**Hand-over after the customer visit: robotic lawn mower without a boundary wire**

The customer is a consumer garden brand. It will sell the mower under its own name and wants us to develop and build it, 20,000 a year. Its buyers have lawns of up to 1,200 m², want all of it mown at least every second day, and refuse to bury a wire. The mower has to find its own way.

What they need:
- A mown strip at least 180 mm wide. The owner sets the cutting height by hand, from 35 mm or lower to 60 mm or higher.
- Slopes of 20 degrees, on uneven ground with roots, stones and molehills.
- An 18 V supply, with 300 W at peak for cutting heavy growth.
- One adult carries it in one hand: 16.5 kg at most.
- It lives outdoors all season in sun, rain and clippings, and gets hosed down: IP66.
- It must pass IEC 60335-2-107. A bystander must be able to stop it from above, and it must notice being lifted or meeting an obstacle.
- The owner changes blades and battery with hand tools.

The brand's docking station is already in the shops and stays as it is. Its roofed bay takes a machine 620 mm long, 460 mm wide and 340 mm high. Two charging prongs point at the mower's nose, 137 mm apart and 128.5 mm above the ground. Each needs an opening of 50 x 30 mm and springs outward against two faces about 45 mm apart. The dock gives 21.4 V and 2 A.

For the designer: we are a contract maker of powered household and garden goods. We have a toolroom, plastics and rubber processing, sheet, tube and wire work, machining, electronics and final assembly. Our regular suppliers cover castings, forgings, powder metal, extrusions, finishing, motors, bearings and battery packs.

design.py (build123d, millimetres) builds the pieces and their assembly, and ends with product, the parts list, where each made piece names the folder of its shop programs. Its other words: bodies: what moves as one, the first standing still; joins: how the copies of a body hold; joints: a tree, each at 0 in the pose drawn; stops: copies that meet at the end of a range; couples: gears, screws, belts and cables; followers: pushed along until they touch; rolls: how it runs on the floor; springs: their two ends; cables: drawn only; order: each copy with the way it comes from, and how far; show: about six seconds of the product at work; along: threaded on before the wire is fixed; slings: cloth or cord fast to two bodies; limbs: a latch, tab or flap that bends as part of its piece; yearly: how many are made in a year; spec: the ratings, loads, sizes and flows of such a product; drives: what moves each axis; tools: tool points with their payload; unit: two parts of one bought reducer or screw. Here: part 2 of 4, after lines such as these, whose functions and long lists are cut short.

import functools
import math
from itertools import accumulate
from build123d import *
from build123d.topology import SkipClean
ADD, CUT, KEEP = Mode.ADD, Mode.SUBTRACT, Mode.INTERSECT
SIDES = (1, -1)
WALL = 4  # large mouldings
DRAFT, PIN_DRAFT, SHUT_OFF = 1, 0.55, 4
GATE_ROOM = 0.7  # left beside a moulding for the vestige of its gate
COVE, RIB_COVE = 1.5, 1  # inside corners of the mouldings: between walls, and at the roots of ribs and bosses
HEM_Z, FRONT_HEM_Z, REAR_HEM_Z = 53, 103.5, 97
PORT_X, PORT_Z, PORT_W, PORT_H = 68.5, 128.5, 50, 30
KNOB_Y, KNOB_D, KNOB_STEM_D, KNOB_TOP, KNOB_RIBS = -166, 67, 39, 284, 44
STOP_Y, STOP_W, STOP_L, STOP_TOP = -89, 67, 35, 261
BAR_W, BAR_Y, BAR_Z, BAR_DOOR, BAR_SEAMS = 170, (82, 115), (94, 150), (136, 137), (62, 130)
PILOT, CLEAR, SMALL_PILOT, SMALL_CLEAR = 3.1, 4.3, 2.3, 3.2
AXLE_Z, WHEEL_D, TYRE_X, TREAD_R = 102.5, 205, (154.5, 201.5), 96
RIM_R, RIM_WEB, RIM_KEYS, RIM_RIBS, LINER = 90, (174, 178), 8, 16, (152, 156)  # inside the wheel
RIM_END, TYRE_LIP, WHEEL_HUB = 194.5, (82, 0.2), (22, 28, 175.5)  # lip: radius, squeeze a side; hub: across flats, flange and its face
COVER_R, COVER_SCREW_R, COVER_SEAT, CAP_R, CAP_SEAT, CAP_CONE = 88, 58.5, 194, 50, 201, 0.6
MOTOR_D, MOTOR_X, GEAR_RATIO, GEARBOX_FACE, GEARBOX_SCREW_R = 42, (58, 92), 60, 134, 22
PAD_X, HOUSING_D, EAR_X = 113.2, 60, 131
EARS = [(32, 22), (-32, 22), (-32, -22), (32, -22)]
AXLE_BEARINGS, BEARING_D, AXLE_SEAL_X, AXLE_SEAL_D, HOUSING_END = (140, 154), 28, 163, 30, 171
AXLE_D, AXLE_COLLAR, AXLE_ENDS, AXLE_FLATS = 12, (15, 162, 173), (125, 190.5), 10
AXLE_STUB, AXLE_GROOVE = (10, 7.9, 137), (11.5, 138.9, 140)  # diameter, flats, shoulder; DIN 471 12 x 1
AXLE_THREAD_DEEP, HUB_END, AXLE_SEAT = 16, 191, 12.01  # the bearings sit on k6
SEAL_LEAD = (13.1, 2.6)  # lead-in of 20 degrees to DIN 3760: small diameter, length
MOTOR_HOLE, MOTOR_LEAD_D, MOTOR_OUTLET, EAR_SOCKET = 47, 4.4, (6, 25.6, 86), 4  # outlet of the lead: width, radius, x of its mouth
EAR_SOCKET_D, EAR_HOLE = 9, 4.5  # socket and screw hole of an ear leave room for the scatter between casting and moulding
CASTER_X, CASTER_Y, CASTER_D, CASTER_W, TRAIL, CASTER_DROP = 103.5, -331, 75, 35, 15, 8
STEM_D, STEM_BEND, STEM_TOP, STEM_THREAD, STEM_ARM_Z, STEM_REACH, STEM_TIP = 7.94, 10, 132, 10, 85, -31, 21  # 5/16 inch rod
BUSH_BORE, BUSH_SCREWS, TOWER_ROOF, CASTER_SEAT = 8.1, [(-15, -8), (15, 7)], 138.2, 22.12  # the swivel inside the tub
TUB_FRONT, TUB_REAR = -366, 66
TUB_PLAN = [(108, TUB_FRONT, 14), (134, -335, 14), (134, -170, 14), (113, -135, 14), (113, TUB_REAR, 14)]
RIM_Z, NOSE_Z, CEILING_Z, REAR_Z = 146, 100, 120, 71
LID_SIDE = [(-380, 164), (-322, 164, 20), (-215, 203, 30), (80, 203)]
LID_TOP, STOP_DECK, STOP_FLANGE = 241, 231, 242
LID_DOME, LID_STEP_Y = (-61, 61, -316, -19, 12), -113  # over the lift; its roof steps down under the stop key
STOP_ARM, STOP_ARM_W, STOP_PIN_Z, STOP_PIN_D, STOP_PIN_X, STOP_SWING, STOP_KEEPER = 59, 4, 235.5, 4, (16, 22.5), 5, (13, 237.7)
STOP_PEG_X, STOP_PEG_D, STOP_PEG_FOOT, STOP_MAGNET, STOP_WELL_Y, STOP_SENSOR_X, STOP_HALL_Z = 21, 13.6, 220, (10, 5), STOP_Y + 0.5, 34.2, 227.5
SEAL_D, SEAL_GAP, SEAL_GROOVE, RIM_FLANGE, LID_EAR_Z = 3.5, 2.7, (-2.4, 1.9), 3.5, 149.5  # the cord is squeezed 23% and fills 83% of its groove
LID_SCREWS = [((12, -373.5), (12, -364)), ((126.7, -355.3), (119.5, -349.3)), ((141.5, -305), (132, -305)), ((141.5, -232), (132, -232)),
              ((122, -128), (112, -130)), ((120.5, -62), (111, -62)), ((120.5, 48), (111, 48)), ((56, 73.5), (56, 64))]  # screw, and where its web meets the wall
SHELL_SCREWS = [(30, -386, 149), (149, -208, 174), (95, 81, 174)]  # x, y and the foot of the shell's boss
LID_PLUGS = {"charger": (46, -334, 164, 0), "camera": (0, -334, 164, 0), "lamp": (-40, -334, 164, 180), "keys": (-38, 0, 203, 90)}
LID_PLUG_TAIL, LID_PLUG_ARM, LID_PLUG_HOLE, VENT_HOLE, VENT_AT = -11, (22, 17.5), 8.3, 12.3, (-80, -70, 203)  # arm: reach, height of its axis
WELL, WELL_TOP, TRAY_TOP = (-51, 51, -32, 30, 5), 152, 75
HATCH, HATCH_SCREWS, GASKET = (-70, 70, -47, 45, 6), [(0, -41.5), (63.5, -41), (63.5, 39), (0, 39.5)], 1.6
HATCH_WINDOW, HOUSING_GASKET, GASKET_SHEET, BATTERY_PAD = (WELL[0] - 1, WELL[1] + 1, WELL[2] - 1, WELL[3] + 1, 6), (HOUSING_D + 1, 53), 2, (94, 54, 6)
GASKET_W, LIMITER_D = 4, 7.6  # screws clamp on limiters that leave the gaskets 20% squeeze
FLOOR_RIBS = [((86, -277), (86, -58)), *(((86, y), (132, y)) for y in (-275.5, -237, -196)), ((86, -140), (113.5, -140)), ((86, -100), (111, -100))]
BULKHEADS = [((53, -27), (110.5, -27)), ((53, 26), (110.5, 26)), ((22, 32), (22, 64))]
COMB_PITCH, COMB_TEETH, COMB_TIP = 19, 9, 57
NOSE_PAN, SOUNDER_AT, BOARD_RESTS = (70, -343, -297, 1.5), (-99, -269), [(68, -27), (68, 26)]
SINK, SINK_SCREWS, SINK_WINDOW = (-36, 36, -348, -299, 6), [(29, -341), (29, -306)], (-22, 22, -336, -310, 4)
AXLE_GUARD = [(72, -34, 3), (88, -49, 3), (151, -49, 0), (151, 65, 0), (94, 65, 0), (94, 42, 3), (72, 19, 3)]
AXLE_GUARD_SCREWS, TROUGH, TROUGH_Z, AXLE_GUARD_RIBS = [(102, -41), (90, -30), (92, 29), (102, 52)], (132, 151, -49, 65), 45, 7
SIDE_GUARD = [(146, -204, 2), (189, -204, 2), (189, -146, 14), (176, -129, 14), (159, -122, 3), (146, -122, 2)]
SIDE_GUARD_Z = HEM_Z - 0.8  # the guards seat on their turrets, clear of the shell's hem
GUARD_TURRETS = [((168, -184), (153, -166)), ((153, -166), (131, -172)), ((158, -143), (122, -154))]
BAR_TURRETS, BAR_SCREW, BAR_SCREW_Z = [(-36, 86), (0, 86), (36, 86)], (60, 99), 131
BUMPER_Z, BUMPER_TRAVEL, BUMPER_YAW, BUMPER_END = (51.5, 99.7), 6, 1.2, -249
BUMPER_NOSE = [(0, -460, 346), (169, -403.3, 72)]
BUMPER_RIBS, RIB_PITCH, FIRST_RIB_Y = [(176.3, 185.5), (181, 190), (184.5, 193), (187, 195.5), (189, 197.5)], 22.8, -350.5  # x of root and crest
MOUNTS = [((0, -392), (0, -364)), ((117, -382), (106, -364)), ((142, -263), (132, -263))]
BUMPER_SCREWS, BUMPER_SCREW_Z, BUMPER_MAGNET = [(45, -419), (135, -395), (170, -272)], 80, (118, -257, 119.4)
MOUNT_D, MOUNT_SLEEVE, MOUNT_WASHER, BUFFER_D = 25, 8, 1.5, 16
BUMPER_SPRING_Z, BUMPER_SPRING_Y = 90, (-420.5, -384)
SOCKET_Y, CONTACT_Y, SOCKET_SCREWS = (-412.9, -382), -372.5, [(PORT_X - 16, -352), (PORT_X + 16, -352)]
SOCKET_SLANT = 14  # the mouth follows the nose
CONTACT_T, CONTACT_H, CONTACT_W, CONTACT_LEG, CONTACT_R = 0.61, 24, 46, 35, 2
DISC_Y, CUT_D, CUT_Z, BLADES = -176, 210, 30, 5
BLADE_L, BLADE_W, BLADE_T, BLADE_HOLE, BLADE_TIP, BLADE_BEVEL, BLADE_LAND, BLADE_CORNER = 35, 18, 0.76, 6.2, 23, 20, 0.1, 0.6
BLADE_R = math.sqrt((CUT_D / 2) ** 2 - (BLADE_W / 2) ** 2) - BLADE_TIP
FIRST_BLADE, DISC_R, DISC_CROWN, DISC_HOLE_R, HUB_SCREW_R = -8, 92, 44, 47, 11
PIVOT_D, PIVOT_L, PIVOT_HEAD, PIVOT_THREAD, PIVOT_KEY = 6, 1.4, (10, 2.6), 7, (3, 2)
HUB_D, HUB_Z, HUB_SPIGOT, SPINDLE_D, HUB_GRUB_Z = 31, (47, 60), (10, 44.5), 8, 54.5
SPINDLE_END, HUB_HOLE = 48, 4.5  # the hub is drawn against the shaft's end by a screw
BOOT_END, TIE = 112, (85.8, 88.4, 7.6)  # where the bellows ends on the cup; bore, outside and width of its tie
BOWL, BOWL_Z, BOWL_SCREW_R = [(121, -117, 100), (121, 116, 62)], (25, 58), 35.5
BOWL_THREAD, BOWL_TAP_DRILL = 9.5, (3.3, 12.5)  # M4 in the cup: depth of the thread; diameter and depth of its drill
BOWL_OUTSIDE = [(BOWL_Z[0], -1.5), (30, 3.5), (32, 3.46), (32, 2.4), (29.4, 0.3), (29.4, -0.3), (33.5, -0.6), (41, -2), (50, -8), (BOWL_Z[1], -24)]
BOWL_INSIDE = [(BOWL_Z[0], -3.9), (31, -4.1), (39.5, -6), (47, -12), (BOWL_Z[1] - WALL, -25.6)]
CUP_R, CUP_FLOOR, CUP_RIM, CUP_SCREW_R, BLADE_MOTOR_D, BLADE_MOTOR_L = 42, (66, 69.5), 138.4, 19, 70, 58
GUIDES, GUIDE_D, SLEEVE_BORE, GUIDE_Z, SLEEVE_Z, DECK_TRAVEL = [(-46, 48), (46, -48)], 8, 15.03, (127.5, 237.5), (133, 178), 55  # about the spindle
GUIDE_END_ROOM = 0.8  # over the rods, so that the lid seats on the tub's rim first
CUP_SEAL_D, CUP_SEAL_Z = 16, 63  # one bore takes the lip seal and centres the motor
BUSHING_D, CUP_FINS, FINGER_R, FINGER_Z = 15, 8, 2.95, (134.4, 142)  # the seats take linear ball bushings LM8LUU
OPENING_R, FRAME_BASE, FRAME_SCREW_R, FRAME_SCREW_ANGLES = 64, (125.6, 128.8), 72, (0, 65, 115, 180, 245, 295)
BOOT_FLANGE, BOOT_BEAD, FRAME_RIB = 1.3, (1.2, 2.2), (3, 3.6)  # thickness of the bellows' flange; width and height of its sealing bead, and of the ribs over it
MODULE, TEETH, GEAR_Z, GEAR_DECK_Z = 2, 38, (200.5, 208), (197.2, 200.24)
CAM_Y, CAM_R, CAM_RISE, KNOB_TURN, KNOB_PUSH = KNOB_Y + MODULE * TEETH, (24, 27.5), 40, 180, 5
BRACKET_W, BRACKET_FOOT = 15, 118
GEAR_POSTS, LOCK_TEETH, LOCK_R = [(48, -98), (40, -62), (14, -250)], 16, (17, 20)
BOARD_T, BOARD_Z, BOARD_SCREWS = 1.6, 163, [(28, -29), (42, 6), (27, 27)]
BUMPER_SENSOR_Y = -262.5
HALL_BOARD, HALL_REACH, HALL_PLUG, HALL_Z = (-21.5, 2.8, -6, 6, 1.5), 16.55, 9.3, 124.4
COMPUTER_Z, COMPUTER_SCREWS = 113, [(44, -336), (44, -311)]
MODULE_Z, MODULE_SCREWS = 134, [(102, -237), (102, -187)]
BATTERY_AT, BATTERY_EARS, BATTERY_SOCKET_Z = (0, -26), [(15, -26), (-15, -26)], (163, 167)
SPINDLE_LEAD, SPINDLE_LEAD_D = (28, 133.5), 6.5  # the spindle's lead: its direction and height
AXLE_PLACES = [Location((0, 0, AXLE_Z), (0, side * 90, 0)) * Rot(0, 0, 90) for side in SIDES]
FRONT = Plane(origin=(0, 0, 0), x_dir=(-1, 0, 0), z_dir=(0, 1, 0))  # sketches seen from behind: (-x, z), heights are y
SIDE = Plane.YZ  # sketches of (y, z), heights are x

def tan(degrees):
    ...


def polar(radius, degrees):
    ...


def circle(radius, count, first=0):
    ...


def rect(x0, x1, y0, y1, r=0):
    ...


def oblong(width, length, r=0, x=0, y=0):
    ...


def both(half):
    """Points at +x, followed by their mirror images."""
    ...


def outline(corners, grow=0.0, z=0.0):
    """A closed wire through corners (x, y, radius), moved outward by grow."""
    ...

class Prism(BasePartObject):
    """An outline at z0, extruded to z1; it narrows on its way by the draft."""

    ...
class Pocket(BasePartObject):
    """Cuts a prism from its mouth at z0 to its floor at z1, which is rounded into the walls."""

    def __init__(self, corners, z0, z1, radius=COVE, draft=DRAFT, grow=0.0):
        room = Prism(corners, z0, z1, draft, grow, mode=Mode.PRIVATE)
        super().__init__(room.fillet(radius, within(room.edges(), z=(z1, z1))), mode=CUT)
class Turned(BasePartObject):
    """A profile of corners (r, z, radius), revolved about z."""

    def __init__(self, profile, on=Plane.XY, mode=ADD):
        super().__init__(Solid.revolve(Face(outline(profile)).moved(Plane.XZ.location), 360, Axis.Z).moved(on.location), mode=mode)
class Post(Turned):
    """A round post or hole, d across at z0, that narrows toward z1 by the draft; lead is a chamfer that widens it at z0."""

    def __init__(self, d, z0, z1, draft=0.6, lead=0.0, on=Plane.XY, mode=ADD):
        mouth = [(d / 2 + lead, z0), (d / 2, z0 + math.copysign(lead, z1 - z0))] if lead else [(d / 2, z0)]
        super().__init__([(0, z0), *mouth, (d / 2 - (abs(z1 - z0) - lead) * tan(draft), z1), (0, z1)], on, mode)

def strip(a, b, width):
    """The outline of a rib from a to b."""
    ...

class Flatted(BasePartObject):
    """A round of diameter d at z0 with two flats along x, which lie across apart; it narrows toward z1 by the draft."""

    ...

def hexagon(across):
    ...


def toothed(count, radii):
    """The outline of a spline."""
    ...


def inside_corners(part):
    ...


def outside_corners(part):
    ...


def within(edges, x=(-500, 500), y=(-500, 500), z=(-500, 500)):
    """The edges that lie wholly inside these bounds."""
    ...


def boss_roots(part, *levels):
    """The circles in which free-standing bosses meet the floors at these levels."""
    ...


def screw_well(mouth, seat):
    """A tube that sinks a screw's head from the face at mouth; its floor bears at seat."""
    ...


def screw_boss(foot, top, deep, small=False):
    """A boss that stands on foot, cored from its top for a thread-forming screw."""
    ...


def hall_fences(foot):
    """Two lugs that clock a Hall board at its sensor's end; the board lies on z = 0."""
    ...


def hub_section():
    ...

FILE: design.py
def make_wheel_hub():
    """Takes the torque from the axle's flats and the pull of the wheel screw; the rim lies between its flange and the washer"""
    (_, flange, seat), foot = WHEEL_HUB, AXLE_COLLAR[2]
    with BuildPart() as hub:
        Post(flange, foot, seat, 0)
        Prism(hub_section(), seat, HUB_END, 0)
        Flatted(AXLE_D + 0.1, AXLE_FLATS + 0.1, foot, HUB_END, 0, mode=CUT)
    return hub.part


def make_wheel_liner():
    """Closes the inner side of the rim against grass."""
    with BuildPart() as liner:
        Turned([(HOUSING_D / 2 + 3.1, LINER[0] + 1), (68, LINER[0] + 1), (70, LINER[0]), (RIM_R - 3.7, LINER[0]), (RIM_R - 3.74, LINER[1]), (HOUSING_D / 2 + 3, LINER[1])])
        Prism(rect(RIM_R - 3.7 - GATE_ROOM, RIM_R, -20, 20), *LINER, -DRAFT, mode=CUT)  # flat for the gate
    return liner.part


def cover_blank(wall):
    edge = TYRE_X[1] - 4
    with BuildPart() as blank:
        Turned([(0, edge - wall), (COVER_R - wall, edge - wall), (COVER_R - 0.1 - wall, 200.5 - wall * 0.8, wall / 2),
                (70 - wall / 5, 208 - wall, 8), (CAP_R + 0.4 + wall / 2, CAP_SEAT + 1.8 - wall, wall / 2),
                (CAP_R + 0.3 + wall / 2, CAP_SEAT - wall), (0, CAP_SEAT - wall)])
        scallop = both([(*polar(78.5, 9)[::-1], 30), (*polar(79, 21)[::-1], 12), (*polar(104, 34)[::-1], 0)])
        with PolarLocations(0, 4, 15):
            Prism(scallop, 209 - wall, 200.8 - wall, 38, 6.5 + wall * 0.5, mode=CUT)
    return blank.part


def make_wheel_cover():
    with BuildPart() as hollow:
        add(cover_blank(2.4))
        with PolarLocations(COVER_SCREW_R, 4):
            Post(12.8, 210, COVER_SEAT, mode=CUT)
    with BuildPart() as cover:
        add(cover_blank(0))
        add(hollow.part, mode=CUT)
        Post(40, CAP_SEAT, CAP_SEAT - 3, mode=CUT)
        Prism(rect(COVER_R + 0.3 - GATE_ROOM, COVER_R + 2, -20, 20), TYRE_X[1] - 4, TYRE_X[1], -2, mode=CUT)  # flat for the gate, sunk in the tyre
        with PolarLocations(COVER_SCREW_R, 4):
            Post(12.8 - 2 * (210 - TYRE_X[1] + 4) * tan(0.6), TYRE_X[1] - 4, COVER_SEAT)
            Post(8.6, 210, COVER_SEAT + 2.2, mode=CUT)
            Post(CLEAR, COVER_SEAT + 2.2, COVER_SEAT, 0, mode=CUT)
    return cover.part


def make_hub_cap():
    with BuildPart() as cap:
        Turned([(0, CAP_SEAT), (17.6, CAP_SEAT, RIB_COVE), (17.8, CAP_SEAT - 4.2), (19.4, CAP_SEAT - 4.2), (20.3, CAP_SEAT - 2.9),
                (20.3, CAP_SEAT - 2.45), (19.9, CAP_SEAT - 2.45), (19.9, CAP_SEAT, 0.3),
                (CAP_R, CAP_SEAT + CAP_CONE), (CAP_R - 0.05, CAP_SEAT + 1.8), (0, CAP_SEAT + 2.2)])
    return cap.part


def housing_seats():
    """Radius and length along the bores: from the nose to the shoulder, and from the gearbox to it."""
    seal, seat, (inner, outer) = AXLE_SEAL_D / 2, BEARING_D / 2 + 0.005, AXLE_BEARINGS
    return ([(seal + 0.5, HOUSING_END), (seal, HOUSING_END - 0.8), (seal, AXLE_SEAL_X), (seat + 0.5, AXLE_SEAL_X), (seat, AXLE_SEAL_X - 1.5), (seat, outer)],
            [(seat + 1, GEARBOX_FACE), (seat + 0.5, GEARBOX_FACE + 0.5), (seat + 0.5, inner - 1), (seat, inner + 0.5), (seat, inner + 8)])


def make_axle_housing():
    r, mouth, floor, (outer, inner) = HOUSING_D / 2, PAD_X + GASKET, GEARBOX_FACE, housing_seats()
    with BuildPart() as housing:
        Turned([(r - 3.2, mouth), (r, mouth), (r + 0.2, EAR_X), (r - 0.2, 160), (r - 2.9, 160), (r - 3.2, floor + 3.5), (17.9, floor + 3.5), (17.5, HOUSING_END),
                *outer, (12.3, outer[-1][1]), (12.4, inner[-1][1]), *reversed(inner), (r - 3.5, floor)])
        with PolarLocations(GEARBOX_SCREW_R, 4):
            Post(4.5, floor, floor + 3.5, 0, mode=CUT)
        Prism(rect(-8, 8, r - 1.5, r + 0.4), EAR_X, EAR_X + 2.5, 2)  # gate pad
        with Locations(*EARS):
            Post(13.6, EAR_X, 150, DRAFT)
            Post(13.6, EAR_X, EAR_X - EAR_SOCKET, 2)
            Post(EAR_SOCKET_D, EAR_X - EAR_SOCKET, EAR_X, 2, 0.5, mode=CUT)  # locates on the tub's boss
        for ear in EARS:
            Prism(strip(Vector(*ear) * 0.74, Vector(*ear) * 0.9, 3.4), EAR_X, 150)
        with Locations(*EARS):
            Post(9.2, 150, EAR_X + 3, DRAFT, mode=CUT)
            Post(EAR_HOLE, EAR_X, EAR_X + 3, 0, mode=CUT)
    return housing.part


def make_housing_gasket():
    with BuildPart() as gasket:
        with BuildSketch():
            Circle(HOUSING_GASKET[0] / 2)
            Circle(HOUSING_GASKET[1] / 2, mode=CUT)
        extrude(amount=GASKET_SHEET)
    return gasket.part


def axle_profile():
    """Radius and length along the axle, from its inner end."""
    (start, end), (stub, _, step), (groove, g0, g1), (collar, c0, c1), r = AXLE_ENDS, AXLE_STUB, AXLE_GROOVE, AXLE_COLLAR, AXLE_D / 2
    seat = AXLE_SEAT / 2
    return [(stub / 2 - 0.5, start), (stub / 2, start + 0.5), (stub / 2, step), (r - 0.5, step), (seat, step + 0.5),
            (seat, g0), (groove / 2, g0), (groove / 2, g1), (seat, g1), (seat, c0),
            (collar / 2, c0), (collar / 2, c1 - SEAL_LEAD[1]), (SEAL_LEAD[0] / 2, c1), (r, c1), (r, end - 0.5), (r - 0.5, end)]


def make_axle():
    (start, end), (stub, flats, step) = AXLE_ENDS, AXLE_STUB
    with BuildPart() as axle:
        Turned([(0, start), *axle_profile(), (0, end)])
        for side in SIDES:
            Prism(oblong(20, 6, 0, 0, side * (flats / 2 + 3)), start, step, 0, mode=CUT)
            Prism(oblong(20, 6, 0, 0, side * (AXLE_FLATS / 2 + 3)), AXLE_COLLAR[2], end, 0, mode=CUT)
        Post(6, end, end - AXLE_THREAD_DEEP, 0, mode=CUT)
        Turned([(0, end), (2.5, end), (2.5, end - AXLE_THREAD_DEEP - 3), (0, end - AXLE_THREAD_DEEP - 3.9)], mode=CUT)
    return axle.part


def make_caster_half():
    """Half a caster wheel, from its middle plane outward."""
    r, side, seat = CASTER_D / 2, CASTER_W / 2, CASTER_SEAT / 2
    with BuildPart() as half:
        Turned([(r, 0), (r - 0.3, side, 15), (seat + 0.5, side), (seat, side - 0.5), (seat, side - 7), (9.5, side - 7),
                (9.7, 0), (13.6, 0), (14, side - 3, 1), (r - 3.25, side - 3, 12), (r - 3, 0)])
        with PolarLocations(0, 6):
            Prism(rect(12.5, 26, -1.1, 1.1), side - 2.5, 0, 0.5)
        with PolarLocations(24, 2):
            Post(7, side - 2, 0)
        with Locations((24, 0)):
            Post(3, 0, -3, 0.6)  # peg and hole locate the two halves
            Post(3, side, 2.5, mode=CUT)
        with Locations((-24, 0)):
            Post(3.1, 0, side - 3, 0.5, mode=CUT)
    return half.part


def stem_corners():
    axle = (TRAIL, CASTER_D / 2)
    return [(0, 0, STEM_TOP), (0, 0, STEM_ARM_Z), (STEM_REACH, 0, STEM_ARM_Z), (STEM_REACH, *axle), (STEM_TIP, *axle)]


def make_caster_stem():
    with BuildPart() as stem:
        with BuildLine():
            FilletPolyline(*stem_corners(), radius=STEM_BEND)
        with BuildSketch(Plane.XY.offset(STEM_TOP)):
            Circle(STEM_D / 2)
        sweep()
        Post(4, STEM_TOP, STEM_TOP - STEM_THREAD, 0, mode=CUT)
        Turned([(0, STEM_TOP), (1.65, STEM_TOP), (1.65, STEM_TOP - STEM_THREAD - 2), (0, STEM_TOP - STEM_THREAD - 3)], mode=CUT)
    return stem.part


def make_caster_bush():
    top = STEM_TOP - CASTER_DROP
    with BuildPart() as bush:
        Prism(strip(*BUSH_SCREWS, 11), NOSE_Z, NOSE_Z - 3)
        Post(22, NOSE_Z, NOSE_Z - 3, DRAFT)
        with Locations(*BUSH_SCREWS):
            Post(11.2, NOSE_Z, NOSE_Z - 3, DRAFT)
            Post(CLEAR, NOSE_Z, NOSE_Z - 3, 0, mode=CUT)
        Post(15.3, NOSE_Z, top, 0.6)
        Post(BUSH_BORE, NOSE_Z - 3, top, 0, 0.5, mode=CUT)
    return bush.part


# ---------------------------------------------------------------- tub, lid, guards and bumper


def under_tub(grow=0.0):
    """All that lies below the tub's stepped floor."""
    steps = [(-400, 30), (-400, NOSE_Z), (-296, NOSE_Z, 6.5 if grow else 6), (-281, CEILING_Z, 3), (-52.5, CEILING_Z, 3), (-51, REAR_Z, 6.5 if grow else 4.5), (100, REAR_Z), (100, 30)]
    return Prism(steps, -200, 200, 0, grow, SIDE, Mode.PRIVATE)


def tub_blank(wall):
    with BuildPart() as blank:
        Prism(both(TUB_PLAN), RIM_Z, REAR_Z - 5, grow=-wall)
        add(under_tub(wall), mode=CUT)
    return blank.part


def mirrored(pairs):
    """Places with their webs, on both sides."""
    return [*pairs, *(((-a[0], a[1]), (-b[0], b[1])) for a, b in pairs if a[0])]

def turrets():
    """Hollow posts outside the tub's wall: place, where the web runs to, underside, and the web's lower edge."""
    return [*((*pair, NOSE_Z + MOUNT_WASHER, NOSE_Z + 4 if pair[0][1] < -300 else CEILING_Z) for pair in mirrored(MOUNTS)),
            *((*pair, SIDE_GUARD_Z, CEILING_Z) for pair in mirrored(GUARD_TURRETS)),
            *((at, (at[0], TUB_REAR - 2), BAR_Z[0] + 3, NOSE_Z) for at in BAR_TURRETS)]


def shell_lugs():
    return [((x, y), (math.copysign(min(abs(x), 132), x), min(max(y, TUB_FRONT + 2), TUB_REAR - 2)), foot) for x, y, foot in both(SHELL_SCREWS)]


def caster_places():
    return both([(CASTER_X, CASTER_Y)])


def frame_screws():
    return [(x, DISC_Y + y) for x, y in (polar(FRAME_SCREW_R, angle) for angle in FRAME_SCREW_ANGLES)]


def guide_places():
    return [(x, DISC_Y + y) for x, y in GUIDES]


def lift_sensors():
    """The place of a Hall board: its sensor at the origin, its screw toward -x."""
    turn = math.degrees(math.atan2(-BUSH_SCREWS[1][1], -BUSH_SCREWS[1][0]))
    return [Pos(x, y, TOWER_ROOF + WALL) * Rot(0, 0, turn) for x, y in caster_places()]


def bumper_sensors():
    return [Pos(side * BUMPER_MAGNET[0], BUMPER_SENSOR_Y, HALL_Z) * Rot(0, 0, 90 - 90 * side) for side in SIDES]


def stop_sensors():
    return [Pos(side * STOP_SENSOR_X, STOP_WELL_Y, STOP_HALL_Z) * Rot(180, 0, 90 + 90 * side) for side in SIDES]


def motor_hole():
    """Lets a gear motor into the tub; the notch passes its lead, which lies along the case."""
    width, radius, _ = MOTOR_OUTLET
    with BuildPart() as holes:
        with Locations(*AXLE_PLACES):
            Post(MOTOR_HOLE, PAD_X, PAD_X - 8)
        for side in SIDES:
            Prism(rect(-width / 2 - 0.7, width / 2 + 0.7, AXLE_Z, AXLE_Z + radius + 0.6), side * PAD_X, side * (PAD_X - 8), 0.6, on=SIDE)
    return holes.part


def turret(at, to, foot, web):
    """A post with its web, still solid; turret_core cores it from above, with a pilot hole from below."""
    with BuildPart() as post:
        Prism(strip(at, to, 3.2), RIM_Z, web, 0.5)
        with Locations(Pos(at) * Rot(0, 0, 0 if at[0] >= 0 else 180)):
            Post(13.4, RIM_Z, foot)
    return post.part


def lid_boss(at, to):
    with BuildPart() as boss:
        Prism(strip(at, to, 3), RIM_Z, RIM_Z - 14)
        with Locations(at):
            Post(8.6, RIM_Z, RIM_Z - 16)
            Post(PILOT, RIM_Z, RIM_Z - 14, PIN_DRAFT, 0.4, mode=CUT)
    return boss.part


def shell_lug(at, to, foot):
    with BuildPart() as lug:
        Prism(strip(at, to, 12), RIM_Z, RIM_Z - 4)
        Prism(strip(at, to, 3.2), RIM_Z, RIM_Z - 14, 0.5)
        with Locations(at):
            Turned([(0, RIM_Z - 15), (7.3, RIM_Z - 15), (7.5, RIM_Z), (7.5 - (foot - RIM_Z) * tan(0.6), foot), (0, foot)])
            Post(9.6, RIM_Z - 15, foot - 3, mode=CUT)
            Post(CLEAR, foot - 3, foot, 0, mode=CUT)
    return lug.part


def turret_core(foot):
    """The hollow of a turret, and its pilot hole."""
    floor = foot + 14
    return Turned([(0, foot), (PILOT / 2 + 0.4, foot), (PILOT / 2, foot + 0.4), (PILOT / 2 - 14 * tan(PIN_DRAFT), floor),
                   (4 - (RIM_Z - floor) * tan(0.6), floor), (4, RIM_Z), (0, RIM_Z)], mode=Mode.PRIVATE)


def seal_groove():
    inner, outer = SEAL_GROOVE
    with BuildPart() as groove:
        Prism(both(TUB_PLAN), RIM_Z, RIM_Z - SEAL_GAP, grow=outer)
        Prism(both(TUB_PLAN), RIM_Z, RIM_Z - SEAL_GAP, -DRAFT, inner, mode=CUT)
        fillet(groove.edges().group_by(Axis.Z)[0], 0.5)
    return groove.part


def battery_well(foot):
    return Prism(rect(*WELL), WELL_TOP + WALL, foot, -0.6, WALL - 0.6, mode=Mode.PRIVATE)


def tub_room():
    """The inside of the tub, round the battery's well, the ribs on the floor and the bulkheads that tie the well to the walls"""
    rib_top, bulkhead_top = MODULE_Z - 2, RIM_Z - 6
    with BuildPart() as room:
        add(tub_blank(WALL))
        fillet(within(outside_corners(room.part), z=(REAR_Z, RIM_Z - 1)), WALL / 2)
        Prism(both(TUB_PLAN), RIM_Z, RIM_Z - 1.5, 30, 0.7 - WALL)  # leads the lid's lip in
        add([Prism(strip(*rib, 3), CEILING_Z + 1, rib_top, mode=Mode.PRIVATE) for rib in mirrored(FLOOR_RIBS)], mode=CUT)
        add([Prism(strip(*rib, 3.6), REAR_Z + 1, bulkhead_top, 0.55, mode=Mode.PRIVATE) for rib in mirrored(BULKHEADS)], mode=CUT)
        add(battery_well(REAR_Z + 1), mode=CUT)
        fillet([edge for edge in outside_corners(room.part) if round((edge @ 0.5).Z, 2) not in (rib_top, bulkhead_top, RIM_Z)], RIB_COVE)
    return room.part


def tub_comb():
    with BuildPart() as comb:
        for k in range(COMB_TEETH):
            with Locations(((k - COMB_TEETH // 2) * COMB_PITCH, 0)):
                Prism(rect(-2.8, 2.8, HATCH[3] + (-4 if k in (0, COMB_TEETH - 1) else 2 + 3 * (k % 2)), TUB_REAR - 2.5), REAR_Z, COMB_TIP, 5)
    return comb.part


def tub_bosses():
    """For the battery's socket, the main board, the modules, the computer and the Hall boards: places, foot, top and depth of the pilot"""
    return [(BATTERY_EARS, WELL_TOP + 1, BATTERY_SOCKET_Z[0], 8.6), (both(BOARD_SCREWS), WELL_TOP + 1, BOARD_Z, 8.6),
            (both(MODULE_SCREWS), CEILING_Z + 1, MODULE_Z, 10), (both(COMPUTER_SCREWS), NOSE_Z + 1, COMPUTER_Z, 9.5),
            ([Pos(at) * Pos(BUSH_SCREWS[1]) for at in caster_places()], NOSE_Z + 1, TOWER_ROOF + WALL, 24),
            ([at * Pos(-HALL_REACH, 0) for at in bumper_sensors()], -2, 0, 8.6)]


def blind_bosses():
    """Closed bosses inside the tub, for screws that come through a face from below: places, that face, and depth of the pilot."""
    return [([*both(HATCH_SCREWS), *both(AXLE_GUARD_SCREWS)], REAR_Z, 11), ([*both(SINK_SCREWS), *both(SOCKET_SCREWS)], NOSE_Z, 10.5),
            ([Pos(at) * Pos(screw) for at in caster_places() for screw in BUSH_SCREWS], NOSE_Z, 11)]


def tub_posts():
    """The bead round the heat sink, and all that stands on the tub's floors."""
    x, front, back, high = NOSE_PAN
    with BuildPart() as posts:
        for a, b in mirrored([((38, front), (x - 10, front)), ((x - 11, front - 0.5), (x, front + 12)), ((x, front + 11), (x, back))]):
            Prism(strip(a, b, 3), NOSE_Z + 0.5, NOSE_Z - high, 20)
        with Locations(*both(BOARD_RESTS)):
            Prism(oblong(8, 2.3), RIM_Z - 7, BOARD_Z, 0.55)
        with Locations(*caster_places()):  # closed caster towers
            Post(22, NOSE_Z + 1, TOWER_ROOF + WALL)
            Prism(strip(Vector(*BUSH_SCREWS[1]) * 0.6, Vector(*BUSH_SCREWS[1]) * 0.88, 3), NOSE_Z + 1, TOWER_ROOF, 0.6)
        for places, foot, top, _ in tub_bosses():
            with Locations(*places):
                Post(6.6, foot, top)
        for places, face, deep in blind_bosses():
            with Locations(*places):
                Post(8.6, face + 1, face + deep + 2.2)
        with Locations(*lift_sensors()):
            hall_fences(-0.5)
        with Locations(*bumper_sensors()):
            hall_fences(-1)
            Post(5, -1, 0)
            with Locations((-HALL_REACH, 0)):
                Post(6.6, -2, -10.2)
    return posts.part


def tub_bores():
    """The openings for the battery's socket, the cutting unit, the casters and the heat sink, and the holes for screws."""
    with BuildPart() as bores:
        Prism(oblong(20, 10, 3, *BATTERY_AT), WELL_TOP + WALL, WELL_TOP)
        with Locations((0, DISC_Y)):
            Post(2 * OPENING_R, CEILING_Z + WALL, CEILING_Z)
        with Locations(*frame_screws()):
            Post(CLEAR, CEILING_Z + WALL, CEILING_Z, 0)
        with Locations(*caster_places()):
            Post(15.5, NOSE_Z, TOWER_ROOF, 0.5, 0.5)
        Prism(rect(*SINK_WINDOW), NOSE_Z + WALL, NOSE_Z)
        for places, _, top, deep in tub_bosses():
            with Locations(*places):
                Post(SMALL_PILOT, top, top - deep, PIN_DRAFT, 0.4)
        for places, face, deep in blind_bosses():
            with Locations(*places):
                Post(PILOT, face, face + deep, PIN_DRAFT, 0.4)
    return bores.part


def make_tub():
    mounts = len(mirrored(MOUNTS))
    with BuildPart() as tub:
        add(tub_blank(0))
        # outside: turrets for guards and rear bar, bosses for the lid and lugs for the shell, on rounded webs; the bumper's turrets stand close to the wall
        add([*(turret(*row) for row in turrets()[mounts:]), *(lid_boss(*row) for row in mirrored(LID_SCREWS)), *(shell_lug(*row) for row in shell_lugs())])
        fillet(inside_corners(tub.part).filter_by(lambda edge: abs((edge % 0.5).Z) > 0.99 and edge.length > 8), RIB_COVE)
        add([turret(*row) for row in turrets()[:mounts]])
        Prism(both(TUB_PLAN), RIM_Z, RIM_Z - 4.5, grow=RIM_FLANGE)
        Prism(both(TUB_PLAN), RIM_Z - 4.5, RIM_Z - 8.5, 45, RIM_FLANGE - 4.5 * tan(DRAFT))
        add([turret_core(foot).moved(Location(at)) for at, _, foot, _ in turrets()], mode=CUT)
        Prism(oblong(7, 2.4, 0, 0, BAR_TURRETS[1][1] + 5.6), RIM_Z, RIM_Z - 4)  # gate pad
        # pads and bosses for the axle housings
        with Locations(*AXLE_PLACES):
            Post(HOUSING_D + 2, PAD_X - 3, PAD_X, DRAFT)
            with Locations(*EARS):
                screw_boss(PAD_X - 3, EAR_X, 19)
            with GridLocations(2 * EARS[0][0] + 3, 1, 2, 1):  # webs between upper and lower bosses
                Prism(oblong(3, 2 * EARS[0][1] - 6), PAD_X - 3, EAR_X - EAR_SOCKET - 1)
        add(tub_comb())
        add(tub_room(), mode=CUT)
        add([motor_hole(), seal_groove()], mode=CUT)
        with Locations(*(Vector(*SOUNDER_AT) + Vector(*at) for at in [(0, 0), *circle(4.5, 6)])):  # the sounder's blind grille
            Post(2.4, CEILING_Z, CEILING_Z + 2.5, 3, mode=CUT)
        # battery well
        add(battery_well(RIM_Z))
        Pocket(rect(*WELL), REAR_Z, WELL_TOP, draft=0.6, grow=0.45)
        add(tub_posts())
        add(tub_bores(), mode=CUT)
        fillet(boss_roots(tub.part, REAR_Z + WALL, NOSE_Z + WALL, WELL_TOP + WALL), RIB_COVE)
    return tub.part


def lid_blank(wall):
    foot, crown = RIM_Z + 2.7 - wall * 3, wall * 0.75
    edge_r, foot_r, step_y = COVE + WALL - wall, COVE + wall, LID_STEP_Y - wall
    roof = [(-330, 150), (-330, LID_TOP - crown), (step_y, LID_TOP - crown, edge_r + 0.5), (step_y + 0.3, STOP_DECK - crown, foot_r), (0, STOP_DECK - crown), (0, 150)]
    with BuildPart() as dome:
        Prism(rect(*LID_DOME), LID_TOP + 1, 160, -1.5, -wall)
        Prism(roof, -100, 100, 0, on=SIDE, mode=KEEP)
        fillet(within(outside_corners(dome.part), z=(STOP_DECK - crown, LID_TOP)), edge_r)
    with BuildPart() as blank:
        Prism(both(TUB_PLAN), foot, 210, 2, -3.1 - wall + wall * 3 * tan(2))
        Prism([(LID_SIDE[0][0], 100), *LID_SIDE, (LID_SIDE[-1][0], 100)], -200, 200, 0, -wall, SIDE, KEEP)
        fillet(within(outside_corners(blank.part), z=(RIM_Z + 5, 210)), edge_r)
        add(dome.part)
        fillet(inside_corners(blank.part), foot_r)
    return blank.part


def make_lid():
    plan, swing, (keeper_x, keeper_z) = both(TUB_PLAN), math.radians(STOP_SWING), STOP_KEEPER
    well_floor = STOP_PIN_Z - (STOP_ARM + STOP_PEG_D / 2 - 0.3) * math.sin(swing) - (STOP_PIN_Z - STOP_PEG_FOOT) * math.cos(swing)
    with BuildPart() as lid:
        add(lid_blank(0))
        # rim: a flat flange that presses the seal into the tub's groove, and a lip that enters the tub
        Prism(plan, RIM_Z, RIM_Z + WALL, grow=RIM_FLANGE - 0.1)
        fillet(inside_corners(lid.part), COVE)
        add([Prism(strip(at, to, 8), RIM_Z, LID_EAR_Z, mode=Mode.PRIVATE) for at, to in mirrored(LID_SCREWS)])
        with Locations(*[at for at, _ in mirrored(LID_SCREWS)]):
            Post(10, RIM_Z, LID_EAR_Z, DRAFT)
        Prism(oblong(5, 7, 0, LID_SCREWS[3][0][0] + 2.6, LID_SCREWS[3][0][1]), RIM_Z, LID_EAR_Z)  # gate pad
        Prism(plan, RIM_Z, RIM_Z - 4, 8, -WALL - 0.3)
        fillet(within(inside_corners(lid.part), z=(RIM_Z, RIM_Z)), RIB_COVE)
        add(lid_blank(WALL), mode=CUT)
        with Locations(*[at for at, _ in mirrored(LID_SCREWS)]):
            Post(CLEAR, RIM_Z, LID_EAR_Z, 0, mode=CUT)
        # knob shaft: lock ring below, seat of the lip seal 20 x 28 x 4 above
        with Locations((0, KNOB_Y)):
            Post(47, LID_TOP - 3, LID_TOP - 7, DRAFT)
            fillet(boss_roots(lid.part, LID_TOP - 3), COVE)
            Prism(toothed(LOCK_TEETH, LOCK_R), LID_TOP - 7, LID_TOP - 3, 0.6, 0.2, mode=CUT)
            Post(32.6, LID_TOP, LID_TOP + 7, DRAFT)
            Post(28, LID_TOP + 7, LID_TOP + 3, 0, 0.4, mode=CUT)
            Post(24, LID_TOP + 3, LID_TOP, 1, mode=CUT)
            Post(20.3, LID_TOP, LID_TOP - 3, 0, mode=CUT)
        # sockets of the guide rods; the deck stops against them
        with Locations(*guide_places()):
            Post(17.6, LID_TOP - 2, SLEEVE_Z[1] + DECK_TRAVEL)
            Post(GUIDE_D + 0.15, SLEEVE_Z[1] + DECK_TRAVEL, GUIDE_Z[1] + GUIDE_END_ROOM, 0, 1, mode=CUT)
        # stop key: seat of its spring, closed wells for its magnets, cradles for its pins, and the seats of its two sensors
        with Locations((0, STOP_Y)):
            Post(11.6, STOP_DECK, STOP_DECK + 5, 4)
            Post(6.6, STOP_DECK - 3, STOP_DECK + 2.5, 2, mode=CUT)
        with Locations(*both([(STOP_PEG_X, STOP_WELL_Y)])):
            Post(20.4, STOP_DECK - 1, STOP_FLANGE - 2)
            Post(20.4, STOP_DECK - 1, well_floor - 2)
            fillet(boss_roots(lid.part, STOP_DECK, STOP_DECK - 3).filter_by(lambda edge: edge.length > 50), RIB_COVE)
            Post(16.6, STOP_FLANGE - 2, well_floor, mode=CUT)
        with Locations((0, STOP_Y + STOP_ARM)):
            for side in SIDES:
                Prism(rect(side * (keeper_x + 1), side * (STOP_PIN_X[1] - 0.25), -4.3, 4.3), STOP_DECK - 1, keeper_z)
                with Locations((side * keeper_x, 0)):
                    Post(6.6, STOP_DECK - 1, keeper_z - 11)
                    screw_boss(STOP_DECK - 1, keeper_z, 9.1, small=True)
                seat = [(2.3, keeper_z), (STOP_PIN_D / 2 + 0.1, STOP_PIN_Z - STOP_PIN_D / 2 - 0.1, 2)]
                Prism(both(seat), side * (STOP_PIN_X[0] - 0.3), side * STOP_PIN_X[1], 0, on=SIDE, mode=CUT)
        with Locations(*stop_sensors()):
            hall_fences(-1)
            Post(5, -1, 0)
            with Locations((-HALL_REACH, 0)):
                Post(6.6, -2, -10.4)
                screw_boss(-2, 0, 8.6, small=True)
        for (x, y, z, *_), d in (*((at, LID_PLUG_HOLE) for at in LID_PLUGS.values()), (VENT_AT, VENT_HOLE)):
            with Locations((x, y)):
                Post(d, z + 1, z - WALL - 1, mode=CUT)
    return lid.part


def make_main_seal():
    path = outline(both(TUB_PLAN), sum(SEAL_GROOVE) / 2)
    with BuildPart() as seal:
        with BuildSketch(Plane(path @ 0, z_dir=path % 0)):
            Circle(SEAL_D / 2)
        sweep(path=path)
    return seal.part


def make_hatch():
    top = REAR_Z - GASKET
    with BuildPart() as hatch:
        Prism(rect(*HATCH), top, top - 3.2, 2)
        Prism(rect(*WELL), top, TRAY_TOP, grow=-0.2)  # tray under the battery
        Prism(rect(*WELL), TRAY_TOP, top, grow=-2.4, mode=CUT)
        with GridLocations(19, 1, 5, 1):
            Prism(rect(-1, 1, WELL[2] + 1, WELL[3] - 1), top, TRAY_TOP)
        fillet(inside_corners(hatch.part), RIB_COVE)
        # raised field, scalloped round the screws
        Prism(rect(*HATCH), top - 3.2, top - 4.2, 20, -4)
        with Locations(*both(HATCH_SCREWS)):
            Post(13, top - 4.2, top - 3.2, 20, mode=CUT)
            Post(LIMITER_D, top, REAR_Z, 2)
            Post(CLEAR, REAR_Z, top - 3.2, 0, mode=CUT)
    return hatch.part


def round_window(window):
    x0, x1, y0, y1, r = window
    return rect(x0 - GASKET_W, x1 + GASKET_W, y0 - GASKET_W, y1 + GASKET_W, r + GASKET_W)


def flat_gasket(window):
    with BuildPart() as gasket:
        Prism(round_window(window), 0, GASKET_SHEET, 0)
        Prism(rect(*window), 0, GASKET_SHEET, 0, mode=CUT)
    return gasket.part


def make_hatch_gasket():
    return flat_gasket(HATCH_WINDOW)


def make_sink_gasket():
    return flat_gasket(SINK_WINDOW)


def make_heat_sink():
    top = NOSE_Z - GASKET
    with BuildPart() as sink:
        Prism(rect(*SINK), top, top - 3, 2)
        with Locations((0, (SINK[2] + SINK[3]) / 2)):
            with GridLocations(1, 10.5, 1, 3):
                Prism(oblong(2 * SINK[1] - 4, 3, 1.2), top - 3, top - 9, 5)
        fillet([edge for root in sink.faces().filter_by(Plane.XY).sort_by(Axis.Z)[-2].inner_wires() for edge in root.edges()], 0.6)
        with Locations(*both(SINK_SCREWS)):
            Post(LIMITER_D, top, NOSE_Z, 3)
            Post(4.7, top - 3, NOSE_Z, 2, mode=CUT)
    return sink.part


@functools.cache
def make_left_axle_guard():
    x0, x1, y0, y1 = TROUGH
    pitch = (y1 - y0 - 3) / (AXLE_GUARD_RIBS - 1)
    with BuildPart() as guard:
        Prism(AXLE_GUARD, REAR_Z, REAR_Z - 3)
        Prism(rect(*TROUGH), REAR_Z, TROUGH_Z)
        Pocket(rect(*TROUGH, 3 + COVE + 1), REAR_Z, TROUGH_Z + 3, grow=-3)
        for y in (y0 + 1.5, y1 - 1.5):
            Prism(rect(PAD_X + 2.8, x1, y - 1.5, y + 1.5), REAR_Z, REAR_HEM_Z - 3, 0.8)
        # a wedge under the plate, cored out between its ribs
        with BuildPart():
            Prism(rect(x0 - 28, x0 + 2, y0, y1), REAR_Z, TROUGH_Z)
            Prism([(-x0 - 1.5, TROUGH_Z), (-x0 - 0.5, TROUGH_Z), (-112, REAR_Z - 3), (-x0 - 1.5, REAR_Z - 3)], y0, y1, 0, on=FRONT, mode=KEEP)
        with Locations((0, (y0 + y1) / 2)):
            with GridLocations(1, pitch, 1, AXLE_GUARD_RIBS - 1):
                Pocket(rect(x0 - 26, x0 + 0.5, 0.9 - pitch / 2, pitch / 2 - 0.9, COVE + 1), TROUGH_Z, REAR_Z - 3)
        with Locations(*AXLE_GUARD_SCREWS):
            Post(CLEAR, REAR_Z, REAR_Z - 3, 0, mode=CUT)
    return guard.part


def make_right_axle_guard():
    return mirror(make_left_axle_guard(), Plane.YZ)


def make_left_side_guard():
    top = SIDE_GUARD_Z
    with BuildPart() as guard:
        Prism(SIDE_GUARD, top, top - 3)
        Prism(rect(143.4, 146.6, -204, -122), top, top - 3)
        Prism(rect(143.4, 146.4, -204, -126), top, top + 22)  # keeps fingers from the blades
        with Locations(*[at for at, _ in GUARD_TURRETS]):
            Post(CLEAR, top, top - 3, 0, mode=CUT)
    return guard.part


def make_right_side_guard():
    return mirror(make_left_side_guard(), Plane.YZ)


def bumper_plan(end):
    half = [*BUMPER_NOSE]
    for k, (root, crest) in enumerate(BUMPER_RIBS):
        y, after = FIRST_RIB_Y + k * RIB_PITCH, BUMPER_RIBS[k + 1][0] - 0.4 if k + 1 < len(BUMPER_RIBS) else root + 1.5
        half += [(root, y - 9.8), (crest - 0.7, y - 5.5), (crest + 0.7, y + 5.5), (after, y + 9.8)]
    return both([*half, (half[-1][0] + 1, end)])


def bumper_opening():
    return both([(21, -370, 18), (21, -408, 4), (101, -408, 4), (103, -366, 14), (152, -366, 8), (158, -286, 8), (109, -281, 18), (109, BUMPER_END + 20)])


def make_bumper():
    foot, top = BUMPER_Z
    with BuildPart() as bumper:
        Prism(bumper_plan(BUMPER_END + 12), foot, top, 2.5)
        Prism(bumper_plan(BUMPER_END + 24), foot, top - 3, 2.5, -WALL, mode=CUT)
        Prism(rect(-250, 250, BUMPER_END, -200), top, foot, -0.6, mode=CUT)
        fillet(within(inside_corners(bumper.part), z=(foot, top - 3)), COVE)
        Prism(bumper_opening(), top - 3, top, 0, mode=CUT)
        # It slides back on the rubber buffers of its mounts, and swings about the middle one when a flank is struck
        for x, y in both([at for at, _ in MOUNTS]):
            r = BUFFER_D / 2
            half = r + 0.2 + (y - MOUNTS[0][0][1]) * tan(BUMPER_YAW)
            Prism(rect(x - half, x + half, y - r - BUMPER_TRAVEL, y + r, r), top - 3, top, 0, mode=CUT)
        with Locations(*both(BUMPER_SCREWS)):
            Post(8.6, top - 2, BUMPER_SCREW_Z)
            fillet(boss_roots(bumper.part, top - 3), RIB_COVE)
            Post(PILOT, BUMPER_SCREW_Z, top - 3, PIN_DRAFT, 0.4, mode=CUT)
        with Locations(*both([BUMPER_MAGNET[:2]])):
            Post(12.6, top, BUMPER_MAGNET[2])
            Post(7.4, top - 3, BUMPER_MAGNET[2] - 5.4, mode=CUT)
            Post(8.2, BUMPER_MAGNET[2], BUMPER_MAGNET[2] - 3, 0, mode=CUT)
        # seats of the two springs
        with Locations(*both([(PORT_X, BUMPER_SPRING_Y[0])])):
            Prism(rect(-7.6, 7.6, -2.4, 6), top - 3, BUMPER_SPRING_Z - 7, 0.5)
            Prism(rect(-5.5, 5.5, 0, 9), BUMPER_SPRING_Z - 7, top - 3, 0.5, 0.05, mode=CUT)
    return bumper.part


def make_bumper_floor():
    top = BUMPER_Z[0]
    opening = [(0, -408, 200), (95, -392, 20), (138, -388, 20), (162, -362, 30), (168, -322, 20), (150, -298, 6), (150, -190)]
    with BuildPart() as floor:
        Prism(bumper_plan(-214), top, top - 3, grow=0.4)
        Prism(both(opening), top, top - 3, 0, mode=CUT)
        with Locations(*both([MOUNTS[0][0], MOUNTS[2][0]])):  # notches under three of the mounts
            Prism(oblong(28, 30, 2), top, top - 3, 0, mode=CUT)
        with Locations(*both(BUMPER_SCREWS)):
            screw_well(top - 3, BUMPER_SCREW_Z)
        fillet(boss_roots(floor.part, top), RIB_COVE)
    return floor.part


def make_bumper_mount():
    """Hangs under its turret's washer at z = 0; its sleeve carries a rubber buffer, and its flange the bumper."""
    r, sleeve_r = MOUNT_D / 2, MOUNT_SLEEVE / 2
    with BuildPart() as mount:
        Turned([(CLEAR / 2, 0), (sleeve_r - 0.3, 0), (sleeve_r, -0.3), (sleeve_r, -3.6), (r, -3.6), (r - 0.2, -6.2), (7.5, -6.2), (7, -7), (CLEAR / 2, -7)])
    return mount.part


def make_left_socket():
    """Built about the middle of its port, with z toward the rear; the tongue goes under the tub."""
    mouth, back = SOCKET_Y
    plan, spring, tongue = oblong(PORT_W + 2, PORT_H + 3, 6), BUMPER_SPRING_Z - PORT_Z, NOSE_Z - PORT_Z
    with BuildPart() as socket:
        Prism(plan, back + 3, mouth - 9, 0.6, 2.8)
        split(bisect_by=Plane((0, 0, mouth), z_dir=(tan(SOCKET_SLANT), 0, 1)))
        Prism(rect(-24, 24, tongue - 3.2, -PORT_H / 2 - 2), back + 3, back, 0)
        Prism(rect(-24, 24, tongue - 3.2, tongue), back + 3, SOCKET_SCREWS[0][1] + 6, 0.5, 0.0)
        fillet(within(inside_corners(socket.part), y=(tongue, tongue)), COVE)
        Pocket(plan, mouth - 9, back, draft=0.6)
        with GridLocations(16, 1, 2, 1):  # grooves along the tongue
            Prism(oblong(1.4, 2, 0, 0, tongue - 3.5), SOCKET_SCREWS[0][1] + 6, back + 3, 0.5, mode=CUT)
        screw_boss(back + 2, CONTACT_Y, CONTACT_Y - back - 0.4, small=True)
        for side in SIDES:
            Prism(oblong(1.8, CONTACT_H + 0.6, 0, side * (CONTACT_W / 2 - 0.3)), back, back + 3, 0, mode=CUT)
        with Locations((0, spring)):
            Post(15, back + 3, back - 14)
            Post(11.4, back - 14, BUMPER_SPRING_Y[1], mode=CUT)
            Post(7, back + 3, BUMPER_SPRING_Y[1] + 2, mode=CUT)
        with Locations(Plane.XZ):
            for x, y in SOCKET_SCREWS:
                Prism(rect(x - PORT_X - CLEAR / 2, x - PORT_X + CLEAR / 2, y - CLEAR / 2, y + 10, 2.1), -tongue - 1, -tongue + 4, 0, mode=CUT)
    return socket.part


def make_right_socket():
    return mirror(make_left_socket(), Plane.YZ)


def make_charging_contact():
    """A U of strip; the dock's sprung prong slides between its legs."""
    half, t = CONTACT_W / 2, CONTACT_T
    with BuildPart() as contact:
        Prism([(-half, CONTACT_LEG), (-half, 0, CONTACT_R + t), (half, 0, CONTACT_R + t), (half, CONTACT_LEG), (half - t, CONTACT_LEG), (half - t, t, CONTACT_R),
               (t - half, t, CONTACT_R), (t - half, CONTACT_LEG)], -CONTACT_H / 2, CONTACT_H / 2, 0, on=Plane.XZ)
        Post(SMALL_CLEAR, 0, t, 0, mode=CUT)
    return contact.part


# ---------------------------------------------------------------- cutting unit and its lift


def blade_places():
    return [Rot(0, 0, FIRST_BLADE + k * 360 / BLADES) * Pos(BLADE_R, 0, 0) for k in range(BLADES)]

def disc_blank(up):
    """All above the disc's underside, moved up."""
    pad_z = CUT_Z + PIVOT_L - 0.2
    with BuildPart() as blank:
        Turned([(0, DISC_CROWN + up), (43, DISC_CROWN + up, 8), (61, 36 + up, 8), (DISC_R + 9, 36 + up), (DISC_R + 9, 60), (0, 60)])
        with PolarLocations(0, BLADES, FIRST_BLADE):
            Prism([(66, -21, 10), (104, -35), (104, 35), (66, 21, 10)], pad_z + up, 40 + up, -42, -up * 0.4)
    return blank.part


def make_disc():
    pad_z = CUT_Z + PIVOT_L - 0.2
    with BuildPart() as disc:
        add(disc_blank(0))
        add(disc_blank(3), mode=CUT)
        Post(2 * DISC_R, 30, 50, 1, mode=KEEP)
        with Locations(*blade_places()):
            Post(11, pad_z + 1, pad_z + 8.5)
        fillet(within(inside_corners(disc.part), z=(pad_z + 3, pad_z + 3)), COVE)
        with Locations(*blade_places()):
            Post(4.9, pad_z, pad_z + 6, 0, mode=CUT)
            Post(4.4, pad_z + 6, pad_z + 8.5, 0, mode=CUT)
        Post(14, DISC_CROWN + 1, DISC_CROWN - 4.2, 2)  # cap over the hub's screw, which it keeps from backing out
        Post(HUB_SPIGOT[0] + 0.2, DISC_CROWN + 3, DISC_CROWN - 2.2, 0.5, mode=CUT)
        with PolarLocations(HUB_SCREW_R, 3, 90):
            Post(4.5, DISC_CROWN, DISC_CROWN + 3, 0, mode=CUT)
        with PolarLocations(DISC_HOLE_R, 4):
            Post(7.5, 50, 38, mode=CUT)
    return disc.part


def make_blade():
    run, land = (BLADE_T - BLADE_LAND) / tan(BLADE_BEVEL), BLADE_W / 2
    with BuildPart() as blade:
        Prism(both([(land, 0), (land, BLADE_LAND), (land - run, BLADE_T)]), BLADE_TIP - BLADE_L, BLADE_TIP, 0, on=SIDE)
        Prism(rect(BLADE_TIP - BLADE_L, BLADE_TIP, -land, land, BLADE_CORNER), 0, 1, 0, mode=KEEP)
        Post(BLADE_HOLE, 0, BLADE_T, 0, mode=CUT)
    return blade.part


def pivot_profile(shank):
    """The blade screw from its head to its tip; the shoulder ends at z = 0."""
    (head, high), under = PIVOT_HEAD, -PIVOT_L
    return [(0, under - high), (head / 2 - 1.6, under - high), (head / 2, under - high + 1.4), (head / 2, under), (PIVOT_D / 2, under), (PIVOT_D / 2, 0), (shank / 2, 0),
            (shank / 2, PIVOT_THREAD - 0.4), (shank / 2 - 0.3, PIVOT_THREAD), (0, PIVOT_THREAD)]


def make_blade_screw():
    face = -PIVOT_L - PIVOT_HEAD[1]
    with BuildPart() as screw:
        Turned(pivot_profile(4))
        Prism(hexagon(PIVOT_KEY[0]), face, face + PIVOT_KEY[1], 0, mode=CUT)
    return screw.part


def make_disc_hub():
    (foot, top), (spigot, end), r = HUB_Z, HUB_SPIGOT, HUB_D / 2
    with BuildPart() as hub:
        Turned([(HUB_HOLE / 2, end), (spigot / 2 - 0.5, end), (spigot / 2, end + 0.5), (spigot / 2, foot),
                (r - 0.5, foot), (r, foot + 0.5), (r, top - 0.5), (r - 0.5, top),
                (SPINDLE_D / 2 + 0.4, top), (SPINDLE_D / 2, top - 0.4), (SPINDLE_D / 2, SPINDLE_END), (HUB_HOLE / 2, SPINDLE_END)])
        with PolarLocations(HUB_SCREW_R, 3, 90):
            Post(4, foot, top, 0, mode=CUT)
        Post(4, 0, r, 0, on=Plane((0, 0, HUB_GRUB_Z), z_dir=(0, -1, 0)), mode=CUT)
    return hub.part


def bowl_blank(rows):
    with BuildPart() as blank:
        for z, grow in rows:
            add(Face(outline(both(BOWL), grow, z)))
        loft(ruled=True)
    return blank.part


def make_guard_bowl():
    with BuildPart() as bowl:
        add(bowl_blank(BOWL_OUTSIDE))
        add(bowl_blank(BOWL_INSIDE), mode=CUT)
        Post(58, BOWL_Z[1], BOWL_Z[1] - WALL - 1, mode=CUT)
        with PolarLocations(BOWL_SCREW_R, 4, 45):
            Post(4.5, BOWL_Z[1], BOWL_Z[1] - WALL - 1, 0, mode=CUT)
    return bowl.part


def sleeve(reach):
    """The seat of a ball bushing on its channel bracket, reach from the spindle along x. It bears the drive's full push on the guard bowl."""
    (foot, top), root, end = SLEEVE_Z, CUP_R - 1.6, reach - 3
    with BuildPart() as bracket:
        with GridLocations(1, BRACKET_W, 1, 2):
            Prism(rect(reach - 16, end, -1.7, 1.7), CUP_RIM, top - 14, 0.8)
            Prism(rect(root, end, -1.7, 1.7), CUP_RIM, foot, 0.8)
            Prism(rect(root + 0.3, reach - 11, -1.5, 1.5), foot, BRACKET_FOOT, 0.8)
        Prism(rect(root, end, -BRACKET_W / 2, BRACKET_W / 2), CUP_RIM, CUP_RIM - 3)
        with Locations((reach, 0)):
            Turned([(0, foot), (10.3, foot), (10.4, CUP_RIM), (9.9, top), (0, top)])
            Post(SLEEVE_BORE, top, foot, 0, 0.6, mode=CUT)
    return bracket.part


def lead_notch():
    return Prism(strip((0, 0), polar(50, SPINDLE_LEAD[0]), SPINDLE_LEAD_D + 2.5), CUP_RIM, SPINDLE_LEAD[1] - 3.7, 4, mode=Mode.PRIVATE)


def make_motor_cup():
    """Built about the spindle. It is the motor's heat sink: its wall stands in the open air, and its finned floor in the disc's draught."""
    foot, (floor, seat), cam_y, (drill, deep) = BOWL_Z[1], CUP_FLOOR, CAM_Y - DISC_Y, BOWL_TAP_DRILL
    with BuildPart() as cup:
        Turned([(CUP_R - 1, foot), (CUP_R - 0.25, BOOT_END), (TIE[0] / 2 - 0.02, BOOT_END), (TIE[0] / 2 + 0.35, CUP_RIM), (CUP_R - 2.3, CUP_RIM),
                (CUP_R - 3.7, seat, 1.5), (CUP_SEAL_D / 2, seat), (CUP_SEAL_D / 2, CUP_SEAL_Z), (5.5, CUP_SEAL_Z), (5.4, floor - 5), (10.8, floor - 5),
                (11.1, floor, 0.8), (CUP_R - 3.8, floor, 1.5), (CUP_R - 3.3, foot)])
        with PolarLocations(0, CUP_FINS, 180 / CUP_FINS):
            Prism(rect(17, CUP_R - 2.6, -1.4, 1.4), floor + 0.5, foot + 1, 3)
        with PolarLocations(BOWL_SCREW_R, 4, 45):
            Turned([(0, foot), (4, foot), (4.3, floor), (4.1, foot + deep + 2), (0, foot + deep + 2)])
            Post(4, foot, foot + BOWL_THREAD, 0, mode=CUT)
            Turned([(0, foot), (drill / 2, foot), (drill / 2, foot + deep - 1), (0, foot + deep)], mode=CUT)
        with PolarLocations(CUP_SCREW_R, 4):
            Post(4.6, seat, floor, 1, mode=CUT)
        add(lead_notch(), mode=CUT)
        # seats of the bushings that run on the guide rods; finger that rides on the cam, with its gusset
        for guide in GUIDES:
            add(sleeve(math.hypot(*guide)).rotate(Axis.Z, math.degrees(math.atan2(guide[1], guide[0]))))
        Prism(oblong(3, 15, 0, GUIDES[1][0] + 9.5, GUIDES[1][1]), CUP_RIM, CUP_RIM + 3.4)  # gate pad
        finger = [(FINGER_R + 0.01, FINGER_Z[0], FINGER_R), (FINGER_R + 0.1, CUP_RIM), (FINGER_R, FINGER_Z[1])]
        Prism(both(finger), CUP_R - 2, cam_y - CAM_R[0] + 1, 0, on=FRONT)
        Prism(rect(-2.3, 2.3, CUP_R - 1.6, cam_y - CAM_R[1] - 1), CUP_RIM, FRAME_BASE[1] + 3.6)
        Prism(rect(-2.1, 2.1, CUP_R - 1.4, cam_y - 32), FRAME_BASE[1] + 3.6, BRACKET_FOOT)
    return cup.part


def make_bellows():
    """A rolling bellows, built about the opening in the tub; its sleeve grips the cup."""
    top, (width, high) = FRAME_BASE[0], BOOT_BEAD
    under, crest = top - BOOT_FLANGE, top - high
    with BuildPart() as bellows:
        Turned([(79, under), (79, top), (60, top, 3), (59.2, 95.4, 7), (43, 95.4, 2), (43, 99), (41.4, 99), (41.4, 94.4, 2), (60.2, 94.4, 8), (61, under, 1.8)])
        Turned([(41.4, 99), (43, 99), (43.2, BOOT_END), (41.5, BOOT_END)])
        # a bead, with an eye round each screw, seals on the tub
        Turned([(FRAME_SCREW_R + side * width / 2, z, r) for side, z, r in ((-1, under, 0), (-1, crest, 0.5), (1, crest, 0.5), (1, under, 0))])
        with Locations(*[(x, y - DISC_Y) for x, y in frame_screws()]):
            Post(10.6, under, crest, 10)
            Post(7.4, crest, top, 0, mode=CUT)
    return bellows.part


def frame_rib():
    """Runs over the bellows' bead through the three screws of one side, and keeps the ring flat between them"""
    (width, high), (foot, top), reach = FRAME_RIB, FRAME_BASE, FRAME_SCREW_ANGLES[1]
    section = both([(width, foot, 0), (width, top, 0), (width / 2, top, RIB_COVE), (width / 2 - high * tan(DRAFT), top + high, 0)])
    with BuildPart() as rib:
        add(Face(outline(section)).moved(Pos(FRAME_SCREW_R, 0) * Plane.XZ.location))
        revolve(axis=Axis.Z, revolution_arc=2 * reach)
    return rib.part.rotate(Axis.Z, -reach)


def make_lift_frame():
    foot, top = FRAME_BASE
    with BuildPart() as frame:
        with Locations((0, DISC_Y)):
            Post(160, foot, top, DRAFT)
        Prism(both([(26, -260, 4), (44, -235), (57, -125), (55, -54, 8)]), foot, top)
        with Locations((0, DISC_Y)):
            Post(2 * OPENING_R - 4, foot, top + 1, 0, mode=CUT)
        with Locations(*frame_screws()):
            Post(8.6, top, foot + 15)
            Post(7.2, foot, CEILING_Z + WALL)  # limits the squeeze of the bellows
        with Locations(*guide_places()):
            Post(17.6, foot, SLEEVE_Z[0] - 0.1, DRAFT)
        with Locations(*both(GEAR_POSTS)):
            Post(12, top, GEAR_DECK_Z[0])
            Post(6.6, foot, GEAR_DECK_Z[0] - 12, mode=CUT)
            Post(PILOT, GEAR_DECK_Z[0], GEAR_DECK_Z[0] - 12, PIN_DRAFT, 0.4, mode=CUT)
        fillet(boss_roots(frame.part, top), RIB_COVE)
        with Locations((0, DISC_Y)):
            with PolarLocations(0, 2):
                add(frame_rib())
        with Locations(*frame_screws()):
            Post(PILOT, CEILING_Z + WALL, foot + 13, PIN_DRAFT, 0.4, mode=CUT)
        with Locations(*guide_places()):
            Post(GUIDE_D + 0.15, SLEEVE_Z[0] - 0.1, GUIDE_Z[0], 0, 0.6, mode=CUT)
        with Locations((0, CAM_Y)):
            Post(10.6, top, top + 20, 0.5)
            Post(5, foot, top + 17.5, mode=CUT)
            for side in SIDES:
                Prism(oblong(5, 4, 0, side * 35, -5), top, top + 4, 0.5)  # the cam's stops
    return frame.part
